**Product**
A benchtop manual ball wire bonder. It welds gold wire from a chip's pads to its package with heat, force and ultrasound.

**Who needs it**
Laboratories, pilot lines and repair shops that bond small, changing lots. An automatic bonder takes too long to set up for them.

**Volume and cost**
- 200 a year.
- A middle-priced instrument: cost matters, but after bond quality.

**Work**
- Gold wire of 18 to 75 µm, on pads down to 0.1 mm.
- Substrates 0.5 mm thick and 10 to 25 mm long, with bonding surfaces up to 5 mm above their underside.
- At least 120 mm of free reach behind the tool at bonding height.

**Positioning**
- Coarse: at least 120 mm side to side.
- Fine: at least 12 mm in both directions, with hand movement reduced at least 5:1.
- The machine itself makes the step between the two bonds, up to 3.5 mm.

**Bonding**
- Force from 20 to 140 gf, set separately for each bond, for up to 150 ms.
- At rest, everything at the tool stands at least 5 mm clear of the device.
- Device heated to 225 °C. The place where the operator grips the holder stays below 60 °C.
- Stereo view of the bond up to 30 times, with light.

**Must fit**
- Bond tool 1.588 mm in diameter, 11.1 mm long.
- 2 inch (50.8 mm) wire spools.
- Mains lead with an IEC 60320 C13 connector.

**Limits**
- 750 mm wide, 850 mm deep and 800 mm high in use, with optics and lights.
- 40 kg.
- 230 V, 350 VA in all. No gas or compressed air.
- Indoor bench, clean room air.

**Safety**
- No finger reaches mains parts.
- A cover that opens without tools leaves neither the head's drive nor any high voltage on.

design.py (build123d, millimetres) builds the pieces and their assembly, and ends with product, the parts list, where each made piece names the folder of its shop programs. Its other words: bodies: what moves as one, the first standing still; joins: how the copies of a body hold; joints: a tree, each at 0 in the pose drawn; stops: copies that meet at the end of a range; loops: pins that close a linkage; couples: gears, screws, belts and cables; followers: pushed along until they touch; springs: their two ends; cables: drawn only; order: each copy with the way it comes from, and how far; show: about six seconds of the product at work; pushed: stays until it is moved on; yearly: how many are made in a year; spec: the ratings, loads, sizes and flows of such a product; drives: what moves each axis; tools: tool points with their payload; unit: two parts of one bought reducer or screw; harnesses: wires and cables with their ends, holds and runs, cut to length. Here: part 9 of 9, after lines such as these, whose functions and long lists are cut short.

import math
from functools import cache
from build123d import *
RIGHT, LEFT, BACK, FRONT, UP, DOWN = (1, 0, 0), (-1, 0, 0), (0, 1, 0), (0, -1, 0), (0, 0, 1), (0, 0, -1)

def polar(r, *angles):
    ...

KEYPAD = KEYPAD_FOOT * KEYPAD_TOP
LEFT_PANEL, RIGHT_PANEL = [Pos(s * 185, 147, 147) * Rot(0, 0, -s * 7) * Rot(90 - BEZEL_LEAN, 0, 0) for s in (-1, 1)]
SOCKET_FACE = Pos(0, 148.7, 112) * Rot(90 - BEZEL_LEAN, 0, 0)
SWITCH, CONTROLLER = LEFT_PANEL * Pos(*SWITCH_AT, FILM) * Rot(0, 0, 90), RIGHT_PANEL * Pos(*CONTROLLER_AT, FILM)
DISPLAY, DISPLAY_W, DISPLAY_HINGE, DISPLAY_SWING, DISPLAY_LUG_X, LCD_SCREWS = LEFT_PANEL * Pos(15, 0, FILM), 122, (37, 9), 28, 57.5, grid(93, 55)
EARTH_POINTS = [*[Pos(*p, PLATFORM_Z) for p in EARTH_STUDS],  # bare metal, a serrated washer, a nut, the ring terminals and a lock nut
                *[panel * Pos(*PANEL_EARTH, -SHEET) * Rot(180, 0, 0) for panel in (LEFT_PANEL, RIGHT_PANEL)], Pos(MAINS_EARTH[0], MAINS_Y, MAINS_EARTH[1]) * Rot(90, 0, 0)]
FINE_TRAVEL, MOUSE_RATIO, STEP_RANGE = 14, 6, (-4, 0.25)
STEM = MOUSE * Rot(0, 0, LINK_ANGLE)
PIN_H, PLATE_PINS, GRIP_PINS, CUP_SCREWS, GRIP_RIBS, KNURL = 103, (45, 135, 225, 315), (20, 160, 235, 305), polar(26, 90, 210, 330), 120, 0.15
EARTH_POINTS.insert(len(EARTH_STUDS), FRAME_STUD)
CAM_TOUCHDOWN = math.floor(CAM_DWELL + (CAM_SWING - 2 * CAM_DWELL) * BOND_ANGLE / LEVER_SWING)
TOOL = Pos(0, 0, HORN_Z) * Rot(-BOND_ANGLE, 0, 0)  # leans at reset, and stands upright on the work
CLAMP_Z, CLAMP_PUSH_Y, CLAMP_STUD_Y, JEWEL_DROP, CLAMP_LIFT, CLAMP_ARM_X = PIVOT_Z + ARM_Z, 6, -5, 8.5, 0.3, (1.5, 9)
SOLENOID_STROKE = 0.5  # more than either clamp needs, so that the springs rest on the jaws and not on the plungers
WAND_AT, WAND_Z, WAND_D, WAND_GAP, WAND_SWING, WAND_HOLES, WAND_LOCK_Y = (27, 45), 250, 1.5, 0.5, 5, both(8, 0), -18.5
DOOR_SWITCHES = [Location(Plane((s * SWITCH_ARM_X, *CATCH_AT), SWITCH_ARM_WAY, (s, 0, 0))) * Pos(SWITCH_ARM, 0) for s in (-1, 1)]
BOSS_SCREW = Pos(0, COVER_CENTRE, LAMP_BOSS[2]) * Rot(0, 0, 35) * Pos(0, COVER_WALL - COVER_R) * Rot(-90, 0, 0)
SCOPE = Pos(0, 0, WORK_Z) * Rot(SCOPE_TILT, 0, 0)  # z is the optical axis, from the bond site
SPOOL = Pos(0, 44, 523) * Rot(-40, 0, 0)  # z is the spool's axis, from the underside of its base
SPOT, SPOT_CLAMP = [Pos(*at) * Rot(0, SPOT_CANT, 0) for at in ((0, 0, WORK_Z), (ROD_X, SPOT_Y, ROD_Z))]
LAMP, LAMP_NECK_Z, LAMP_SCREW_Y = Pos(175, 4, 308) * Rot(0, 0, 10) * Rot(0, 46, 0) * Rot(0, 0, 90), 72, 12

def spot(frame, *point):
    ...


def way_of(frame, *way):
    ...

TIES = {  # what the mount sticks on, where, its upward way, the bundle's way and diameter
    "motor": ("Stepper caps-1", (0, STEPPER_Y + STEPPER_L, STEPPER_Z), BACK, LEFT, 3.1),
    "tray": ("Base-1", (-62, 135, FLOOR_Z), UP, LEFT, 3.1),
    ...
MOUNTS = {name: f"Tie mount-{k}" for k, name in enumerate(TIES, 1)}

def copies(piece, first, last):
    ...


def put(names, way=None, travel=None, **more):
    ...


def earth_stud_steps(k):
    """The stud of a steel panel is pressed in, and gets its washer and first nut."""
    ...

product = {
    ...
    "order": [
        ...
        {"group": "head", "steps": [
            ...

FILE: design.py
            *[step for k, out, inward in ((1, LEFT, RIGHT), (2, RIGHT, LEFT)) for step in (
                put([f"Catch post-{k}"], out, 12),
                put([f"Switch arm-{k}"], out, 20),
                put([f"Switch arm grub-{k}"], way_of(DOOR_SWITCHES[0], *LEFT), 8),
                put([f"Door switch-{k}", f"Door switch plunger-{k}"], inward, 20),
                put([f"Panel nut-{3 + k}"], out, 15))],
        ]},
        put(["@head"], UP, 60),
        put(copies("Frame bolt", 1, 4), UP, 27),
        put(["Transformer-1"], UP, 30),
        put(copies("Unit screw", 3, 6), UP, 10),
        put(["Spark supply-1", "Supply terminal cover-1"], UP, 30),
        put(["Supply screw-1", "Supply screw-2"], DOWN, 45),
        put(["Relay base-1", "Heater relay-1", "Relay terminals-1", "Relay lamp-1"], UP, 30),
        put(["Unit screw-7", "Unit screw-8"], UP, 10),
        put(copies("Earth stud", 1, 4), DOWN, 45),
        put(copies("Earth washer", 1, 4), UP, 20),
        put(copies("Earth nut", 1, 4), UP, 20),
        *[put([mount], TIES[name][2], 4) for name, mount in MOUNTS.items() if TIES[name][0] != "Base-1" and name not in ("head floor", "relay control")],
        put([MOUNTS["head floor"]], path=[(0, 0, 15), (60, 0, 0)]),
        put(copies("Board standoff", 1, 4), UP, 10),
        put(["Mother board-1"], UP, 30),
        put(copies("Board screw", 1, 4), UP, 35),
        put(copies("Board standoff", 5, 8), UP, 10),
        put(["Interface board-1"], UP, 30),
        put(copies("Board screw", 5, 8), UP, 8),
        put(copies("Board standoff", 9, 12), UP, 10),
        put(["Driver board-1"], UP, 30),
        put(copies("Board screw", 9, 12), UP, 8),
        {"group": "mains panel", "steps": [
            put(["Mains panel-1"]),
            *earth_stud_steps(3),
            put(["Mains inlet-1"], BACK, 30),
            put(["Plug clip-1", "Rating plate-1"], BACK, 15),
            put(["Rear screw-3", "Rear screw-4"], BACK, 8),
            put(["Fuse holder-1", "Fuse holder-2"], BACK, 35),
            put(["Panel nut-1", "Panel nut-2"], FRONT, 32),
        ]},
        put(["@mains panel"], BACK, 45),
        put(copies("Rear screw", 5, 7), BACK, 8),
        put(copies("Hood stud", 1, 4), UP, 10),
        put(copies("Hood post", 1, 4), UP, 20),
        {"group": "deck", "steps": [
            put(["Deck-1"]),
            put(copies("Deck boss", 1, 4), DOWN, 20),
            put(["Wing boss-1", "Wing boss-2"], DOWN, 20),
            put(copies("Deck insert", 1, 6), DOWN, 12),
            put(["Mouse pad-1"], UP, 10),
            {"group": "shutters", "steps": [
                put(["Shutter guide-1"]),
                put(copies("Shutter post", 1, 5), UP, 10),
                put(["Mouse shutter-1"], UP, 10),
                put(["Shutter guide-2"], UP, 10),
                put(copies("Shutter post", 6, 10), UP, 10),
                put(["Mouse shutter-2"], UP, 10),
                put(["Shutter guide-3"], UP, 10),
                put(copies("Shutter post", 11, 14), UP, 10),
            ]},
            put(["@shutters"], DOWN, 50),
            put(["Bulkhead-1"], DOWN, 20),
            {"group": "keypad", "steps": [
                put(["Keypad plate-1"]),
                put(copies("Clinch standoff", 5, 8), way_of(KEYPAD, *UP), 10),
                put(["Keypad overlay-1"], way_of(KEYPAD, *UP), 10),
                put(copies("Key cap", 1, 6), way_of(KEYPAD, *DOWN), 10),
                put(copies("Blue key cap", 1, 9), way_of(KEYPAD, *DOWN), 10),
                put(copies("Cursor key", 1, 4), way_of(KEYPAD, *DOWN), 10),
                {"group": "keypad board", "steps": [
                    put(["Keypad board-1"]),
                    put([*copies("Keypad switch", 1, 19), *copies("Key stem", 1, 19)], way_of(KEYPAD, *UP), 10),
                ]},
                put(["@keypad board"], way_of(KEYPAD, *DOWN), 15),
                put(copies("Board screw", 17, 20), way_of(KEYPAD, *DOWN), 8),
                put(["Keypad pod-1"], way_of(KEYPAD, *DOWN), 20),
                put(copies("Keypad insert", 1, 3), DOWN, 6),
            ]},
            put(["@keypad"], UP, 25),
            put(copies("Keypad screw", 1, 3), DOWN, 10),
        ]},
        put(["@deck"], path=[(0, 0, 55), (0, -420, 0)]),
        put(copies("Deck screw", 1, 6), DOWN, 22),
        {"group": "bezel", "steps": [
            put(["Bezel-1"]),
            put(["Hood ledge-1"], path=[(0, 0, -1), (0, 20, 0)]),
            put(["Bezel block-1", "Bezel block-2"], DOWN, 15),
            put(["Bezel insert-1", "Bezel insert-2"], DOWN, 10),
            {"group": "left panel", "steps": [
                put(["Left panel-1"]),
                put(copies("Panel stud", 1, 4), way_of(LEFT_PANEL, *UP), 12),
                *earth_stud_steps(1),
                put(["Left overlay-1"], way_of(LEFT_PANEL, *UP), 10),
                put(["Power switch-1", "Power rocker-1"], way_of(LEFT_PANEL, *UP), 30),
                {"group": "display", "steps": [
                    put(["Display case-1"]),
                    put(["Display face-1"], way_of(LEFT_PANEL, *UP), 10),
                    put(["LCD module-1"], way_of(LEFT_PANEL, *DOWN), 20),
                    put(copies("LCD screw", 1, 4), way_of(LEFT_PANEL, *DOWN), 8),
                    put(["Display washer-1"], way_of(DISPLAY, *LEFT), 12),
                    put(["Display washer-2"], way_of(DISPLAY, *RIGHT), 12),
                    put(["Display lug-1", "Display lug-2"], way_of(DISPLAY, *BACK), 20),
                    put(["Display pin-1"], way_of(DISPLAY, *LEFT), 20),
                    put(["Display pin-2"], way_of(DISPLAY, *RIGHT), 20),
                ]},
                put(["@display"], way_of(LEFT_PANEL, *UP), 25),
                put(["Lug screw-1", "Lug screw-2"], way_of(LEFT_PANEL, *DOWN), 8),
                put(copies("Stay pin", 1, 2), way_of(DISPLAY, *RIGHT), 12),
            ]},
            put(["@left panel"], way_of(LEFT_PANEL, *UP), 45),
            put(copies("Stud nut", 1, 4), way_of(LEFT_PANEL, *DOWN), 7),
            {"group": "right panel", "steps": [
                put(["Right panel-1"]),
                put(copies("Panel stud", 5, 8), way_of(RIGHT_PANEL, *UP), 12),
                *earth_stud_steps(2),
                put(copies("Clinch standoff", 9, 12), way_of(RIGHT_PANEL, *UP), 10),
                put(["Right overlay-1"], way_of(RIGHT_PANEL, *UP), 10),
                put(["Temperature controller-1", "Controller window-1"], way_of(RIGHT_PANEL, *UP), 100),
                put([MOUNTS["relay control"]], way_of(CONTROLLER, *FRONT), 4),
                put(copies("Key cap", 7, 13), way_of(RIGHT_PANEL, *DOWN), 10),
                {"group": "panel board", "steps": [
                    put(["Panel board-1"]),
                    put([*copies("Panel switch", 1, 7), *copies("Key stem", 20, 26)], way_of(RIGHT_PANEL, *UP), 10),
                    put(["Panel lamp-1", "Panel lamp-2"], way_of(RIGHT_PANEL, *UP), 10),
                ]},
                put(["@panel board"], way_of(RIGHT_PANEL, *DOWN), 15),
                put(copies("Board screw", 21, 24), way_of(RIGHT_PANEL, *DOWN), 8),
            ]},
            put(["@right panel"], way_of(RIGHT_PANEL, *UP), 110),
            put(copies("Stud nut", 5, 8), way_of(RIGHT_PANEL, *DOWN), 7),
            put(["Sensor socket-1"], way_of(SOCKET_FACE, *UP), 20),
            put(["Heater socket-1"], way_of(SOCKET_FACE, *UP), 20),
            put(["Panel nut-3"], way_of(SOCKET_FACE, *DOWN), 15),
            put(["Earth socket-1"], way_of(SOCKET_FACE, *UP), 20),
            put(["Small panel nut-1"], way_of(SOCKET_FACE, *DOWN), 15),
        ]},
        put(["@bezel"], path=[(0, -22, 0.8), (0, -4, 1.2), (0, -26, 26.5), (0, -480, 0)]),
        put(["Bezel screw-1", "Bezel screw-2"], DOWN, 14),
        *[put([f"Earth lock nut-{k}"], UP, 140) for k in (1, 4)],
        *[put([f"Earth lock nut-{k}"], path=[(0, 0, 20), (0, 15, 0), (0, 0, 130)]) for k in (2, 3)],
        put(["Earth lock nut-6"], path=[tuple(9 * Vector(way_of(EARTH_POINTS[5], *UP))), (0, 45, 0), (0, 0, 130)]),
        *[put([f"Earth lock nut-{k}"], way_of(EARTH_POINTS[k - 1], *UP), 9) for k in (5, 7, 8)],
        put(["Work table-1"], UP, 10),
        put(copies("Sunk screw", 1, 3), UP, 14),
        {"group": "mouse", "steps": [
            put(["Mouse puck-1"]),
            put(["Large insert-1"], UP, 12),
            put(["Mouse stem-1"], DOWN, 15),
            put(["Cable bush-1"], way_of(STEM, *BACK), 6),
            put(["Microswitch-1", "Microswitch plunger-1"], UP, 10),
            put(["Microswitch-2", "Microswitch plunger-2"], UP, 10),
            {"group": "mouse shell", "steps": [
                put(["Mouse shell-1"]),
                put(["Height pot-1", "Height pot shaft-1"], path=[(-16, 0, 0), (0, 0, -25)]),
                put(["Small panel nut-2"], RIGHT, 15),
                put(["Side key-1"], RIGHT, 15),
                {"group": "buttons", "steps": [
                    put(["Button pin-1"]),
                    put(["Left button-1"], LEFT, 28),
                    put(["Right button-1"], RIGHT, 28),
                ]},
                put(["@buttons"], UP, 25),
            ]},
            put(["@mouse shell"], UP, 20),
            put(["Mouse screw-1", "Mouse screw-2"], DOWN, 15),
        ]},
        put(["@mouse"], UP, 60),
        put(["Small earth washer-1"], FRONT, 8),
        put(["Earth screw-1"], FRONT, 8),
        {"group": "front cover", "steps": [
            put(["Front cover-1"]),
            put(["Cover bar-1"], BACK, 50),
            put(["Cover insert-1", "Cover insert-2"], BACK, 8),
            put(["Lamp boss-1"], FRONT, 30),
            put(["Boss screw-1"], way_of(BOSS_SCREW, *UP), 12),
            put(["Large insert-2"], RIGHT, 12),
        ]},
        put(["@front cover"], FRONT, 130),
        put(["Cover screw-1", "Cover screw-2"], path=[(0, 48, 0), (140, 0, 0)]),
        put(["Lifter handle-1"], FRONT, 12),
        put(["Small grub-2"], UP, 6),
        put(["Left rod-1"], FRONT, 60),
        put(["Tilt stop pin-1"], LEFT, 16),
        put(["Right rod-1"], FRONT, 60),
        put(["Rod bolt-1", "Rod bolt-2"], BACK, 22),
        put(["Shelf post-1"], UP, 15),
        put(["Rod bolt-3"], DOWN, 22),
        put(["Hinge eye-1", "Hinge eye-2"], BACK, 10),
        put(["Hinge screw-1", "Hinge screw-2"], FRONT, 14),
        {"group": "spool holder", "steps": [
            put(["Spool bracket-1"]),
            put(["Kicker stud-1"], LEFT, 10),
            put(["Plain washer-5"], RIGHT, 8),
            put(["Stud nut-9"], RIGHT, 8),
            {"group": "kicker", "steps": [
                put(["Kicker block-1"]),
                put(["Kicker blade-1"], BACK, 10),
                put(copies("Kicker screw", 1, 2), BACK, 8),
            ]},
            put(["@kicker"], LEFT, 30),
            put(["Kicker clip-1"], FRONT, 10),
            put(["Tensioner body-1"], way_of(SPOOL, *FRONT), 10),
            put(copies("Tensioner screw", 1, 2), way_of(SPOOL, *BACK), 8),
            put(["Tension glass-1"], way_of(SPOOL, *FRONT), 10),
            put(["Earth tab-1"], way_of(SPOOL, *FRONT), 10),
            put(["Tab screw-5"], way_of(SPOOL, *FRONT), 7),
            put(["Earth terminal-1"], LEFT, 12),
            {"group": "tension spring", "steps": [
                put(["Tension pad-1"]),
                *[put([name], way_of(SPOOL, *FRONT), 25) for name in ("Tension nut-1", "Tension spring-1", "Tension nut-2", "Tension button-1")],
            ]},
            put(["@tension spring"], way_of(SPOOL, *FRONT), 15),
            put(["Spool base-1"], way_of(SPOOL, *UP), 10),
            put(copies("Spool screw", 1, 2), way_of(SPOOL, *UP), 40),
            put(["Tube bush-1"], way_of(SPOOL, *UP), 35),
            put(["Feed tube-1"], way_of(SPOOL, *UP), 70),
        ]},
        put(["@spool holder"], path=[(0, 0, 3), (0, -10, 7), (0, -70, 0)]),
        put(copies("Spool bracket screw", 1, 2), DOWN, 22),
        put(["Wire spool-1"], way_of(SPOOL, *UP), 45),
        put(["Spool cover-1"], way_of(SPOOL, *UP), 50),
        {"group": "shelf", "steps": [
            put(["Shelf hub-1"]),
            put(["Shelf-1"], UP, 10),
            put(copies("Button screw", 2, 4), UP, 10),
        ]},
        put(["@shelf"], UP, 45),
        put(["Hub grub-1"], BACK, 6),
        put(["Light box-1", "Light box face-1", "Light port-1", "Light knob-1", "Light switch-1"], UP, 20),
        put(["Box strap-1"], UP, 125),
        put(["Plain nut-2", "Plain nut-3"], DOWN, 12),
        put(["Guide splitter-1", "Guide trunk-1", "Right guide arm-1", "Left guide arm-1", "Guide tip-1", "Guide tip-2"], path=[(0, -24, 0), (32, -6, 0), (0, -270, 0)]),
        put(["Splitter screw-1", "Splitter screw-2"], FRONT, 37),
        put(["Kicker pusher-1"], path=[(-45, 0, 0), (0, -70, 0)]),
        put(["Shaft grub-4"], DOWN, 7),
        put(["Spot clamp-1"], FRONT, 25),
        put(["Spot clamp screw-1"], way_of(SPOT, *UP), 14),
        put(["Spot arm-1"], path=[way_of(SPOT, 12, 0, 0), (0, -22, 0), (-20, 0, 0), (-15, -30, 0), (-180, 0, 0)]),
        put(["Tilt clamp screw-2"], FRONT, 22),
        put(["Spot projector-1"], way_of(SPOT, *UP), 55),
        put(["Thumb screw-2"], way_of(SPOT, *RIGHT), 7),
        put(["Spot guide-1"], in_place="threaded"),
        {"group": "focus mount", "steps": [
            put(["Column foot-1"]),
            put(["Cross rod-1"], RIGHT, 40),
            put(["Column screw-3"], way_of(SCOPE, *UP), 22),
            put(["Focus column-1", "Focus drive-1", "Focus knob-1"], way_of(SCOPE, *UP), 10),
            put(["Column screw-1", "Column screw-2"], way_of(SCOPE, *DOWN), 40),
            put(["Thumb screw-3"], RIGHT, 8),
            put(["Carrier post-1"], way_of(SCOPE, *FRONT), 10),
            put(["Carrier screw-1", "Carrier screw-2"], way_of(SCOPE, *FRONT), 24),
            put(["Scope carrier-1"], way_of(SCOPE, *DOWN), 10),
            put(["Carrier bolt-1", "Carrier bolt-2"], way_of(SCOPE, *DOWN), 18),
        ]},
        put(["@focus mount"], LEFT, 30),
        put(["Shaft clip-1"], FRONT, 20),
        put(["Tilt clamp screw-1"], path=[(0, 0, 30), (0, -20, 0), (0, -120, 120)]),
        put(["Scope body-1", "Zoom knobs-1", "Binocular head-1", "Eyepiece tube-1", "Eyepiece tube-2", "Eyepiece-1", "Eyepiece-2", *copies("Eyepiece screw", 1, 2), *copies("Eye lens", 1, 2), "Objective lens-1"], way_of(SCOPE, *UP), 30),
        put(["Ring screw-1", "Thumb screw-1"], way_of(SCOPE, *FRONT), 10),
        put(["Lamp neck-1"], RIGHT, 12),
        {"group": "lamp", "steps": [
            put(["Lamp shade-1"]),
            put(["Large insert-3"], way_of(LAMP, *RIGHT), 12),
            put(["Lamp holder-1"], way_of(LAMP, *DOWN), 60),
            put(["Lamp screw-1", "Lamp screw-2"], way_of(LAMP, *DOWN), 10),
            put(["Lamp-1"], way_of(LAMP, *DOWN), 60),
        ]},
        put(["@lamp"], way_of(LAMP, *LEFT), 15),
        put(["Mains cover-1"], DOWN, 22),
        put(copies("Rear screw", 8, 11), DOWN, 8),
        {"group": "board tray", "steps": [
            put(["Board tray-1"]),
            put(copies("Clinch standoff", 1, 4), DOWN, 10),
            put(copies("Tray nut", 1, 2), FRONT, 5),
            put(copies("Card guide", 1, 2), UP, 10),
            put(copies("Board screw", 13, 16), UP, 8),
            put(copies("Board runner", 1, 2), UP, 10),
            put(["Logic board-1"], BACK, 155),
        ]},
        put(["@board tray"], DOWN, 30),
        put(copies("Tray screw", 1, 4), DOWN, 12),
        put(["Service blank-1"], BACK, 10),
        put(["Tray cover-1"], BACK, 10),
        put(["Rear screw-1", "Rear screw-2"], BACK, 8),
        {"group": "hood", "steps": [
            put(["Hood-1"]),
            put(copies("Hood sill", 1, 2), DOWN, 10),
            put(copies("Hood boss", 1, 4), FRONT, 15),
        ]},
        put(["@hood"], BACK, 240),
        put(copies("Hood screw", 1, 4), BACK, 28),
        put(["Catch magnet-1"], LEFT, 6),
        {"group": "left door", "steps": [
            put(["Left door-1"]),
            put(["Striker-1"], RIGHT, 10),
            put(["Hinge leaf-1", "Hinge leaf-2"], FRONT, 20),
        ]},
        put(["@left door"], LEFT, 110),
        put(["Catch magnet-2"], RIGHT, 6),
        {"group": "right door", "steps": [
            put(["Right door-1"]),
            put(["Striker-2"], LEFT, 10),
            put(["Hinge leaf-3", "Hinge leaf-4"], FRONT, 20),
        ]},
        put(["@right door"], RIGHT, 110),
        put(["Hinge pin-1", "Hinge pin-2"], UP, 20),
        {"group": "workholder", "steps": [
            put(["Holder sole-1"]),
            put(["Holder post-1"], UP, 10),
            put(["Sunk screw-4"], DOWN, 14),
            put(["Thrust bearing lower-1", "Thrust bearing upper-1"], UP, 70),
            {"group": "holder foot", "steps": [
                put(["Holder foot-1"]),
                put(["Holder stem-1"], UP, 10),
            ]},
            put(["@holder foot"], UP, 70),
            put(["Foot washer-1"], UP, 45),
            put(["Shaft clip-2"], UP, 45),
            put(["Holder sleeve-1"], UP, 45),
            put(["Holder washer-1"], UP, 10),
            put(["Button screw-5"], UP, 10),
            put(["Lock grub-2"], FRONT, 12),
            put(["Small earth washer-2"], BACK, 8),
            put(["Earth screw-2"], BACK, 8),
            put(["Holder cup-1"], UP, 20),
            put(copies("Earth washer", 11, 13), UP, 12),
            put(copies("Cup screw", 1, 3), UP, 12),
            put(copies("Shield grommet", 1, 2), BACK, 6),
            {"group": "hot plate", "steps": [
                put(["Hot plate-1"]),
                put(["Heater-1"], BACK, 75),
                put(["Thermocouple-1"], BACK, 45),
                put(["Heater grub-1", "Heater grub-2"], DOWN, 5),
                put(["Heat cut out-1"], DOWN, 10),
                put(["Earth washer-14"], DOWN, 5),
                put(["Plate earth screw-1"], DOWN, 8),
            ]},
            put(["@hot plate"], UP, 20),
            *[put([name], (*way, 0), 18) for name, way in zip(copies("Plate pin", 1, 4), polar(1, *PLATE_PINS))],
            put(["Grip ring-1"], UP, 35),
            put(["Cable bush-2", "Cord gland-1"], BACK, 10),
            *[put([name], (*way, 0), 18) for name, way in zip(copies("Grip pin", 1, 4), polar(1, *GRIP_PINS))],
            {"group": "work clamp", "steps": [
                put(["Work clamp fork-1"]),
                put(["Work clamp-1"], UP, 15),
                put(["Work clamp pin-1"], LEFT, 16),
            ]},
            put(["@work clamp"], UP, 35),
            put(["Fork screw-1"], FRONT, 14),
            put(["Work clamp button-1"], FRONT, 18),
            put(["Work clamp pin-2"], LEFT, 16),
            put(["Work spring-1"], FRONT, 15),
            put(["Work stop-1"], UP, 10),
            put(["Work stop screw-1"], UP, 8),
            put(["Device-1"], RIGHT, 30),
        ]},
        put(["@workholder"], FRONT, 200),
        put(["Heater plug-1"], path=[(0, -8.5, 1.35), (0, 0, 25), (0, -25, 0), (200, 0, 0)]),
        put(["Earth plug-1"], path=[(0, -8.5, 1.35), (0, 0, 25), (0, -25, 0), (200, 0, 0)]),
        put(["Sensor plug-1"], path=[(0, -11.4, 1.8), (0, 0, 25), (0, -25, 0), (-200, 0, 0)]),
    ],
    "show": [
        {"move": {"table x": 3.5, "table y": -3.5, "focus": 8, "zoom": 90}, "seconds": 0.8},
        {"move": {"table x": -3.5, "table y": 3.5}, "seconds": 0.8},
        {"move": {"table x": 0, "table y": 2, "focus": 0, "zoom": 0}, "seconds": 0.7},
        {"move": {"left button": 2.5, "height cam": CAM_TOUCHDOWN, "wire clamp": CLAMP_LIFT}, "seconds": 0.9},
        {"move": {"left button": 0, "height cam": 150, "drag clamp": SOLENOID_STROKE}, "seconds": 0.5},
        {"move": {"table step": STEP_RANGE[0]}, "seconds": 0.6},
        {"move": {"height cam": CAM_TOUCHDOWN}, "seconds": 0.5},
        {"move": {"height cam": 0, "wire clamp": 0}, "seconds": 0.8},
        {"move": {"wand": WAND_SWING}, "seconds": 0.3},
        {"move": {"wand": 0, "drag clamp": 0, "table step": 0, "table y": 0}, "seconds": 0.6},
        {"move": {"left door": 60, "right door": 60, "tool lifter": 90}, "seconds": 1},
        {"move": {"left door": 0, "right door": 0, "tool lifter": 0}, "seconds": 1},
    ],
    "spec": {"size": [680, 742, 684], "grams": 31000, "volts": 230, "watts": 250, "range_c": [20, 250], "hot": {"Heater-1": 250},
             "mates": [["Horn-1", "bond horn", spot(TOOL, 0, 0, -2.2), way_of(TOOL, *DOWN)], ["Capillary-1", "bond tool"]]},
}
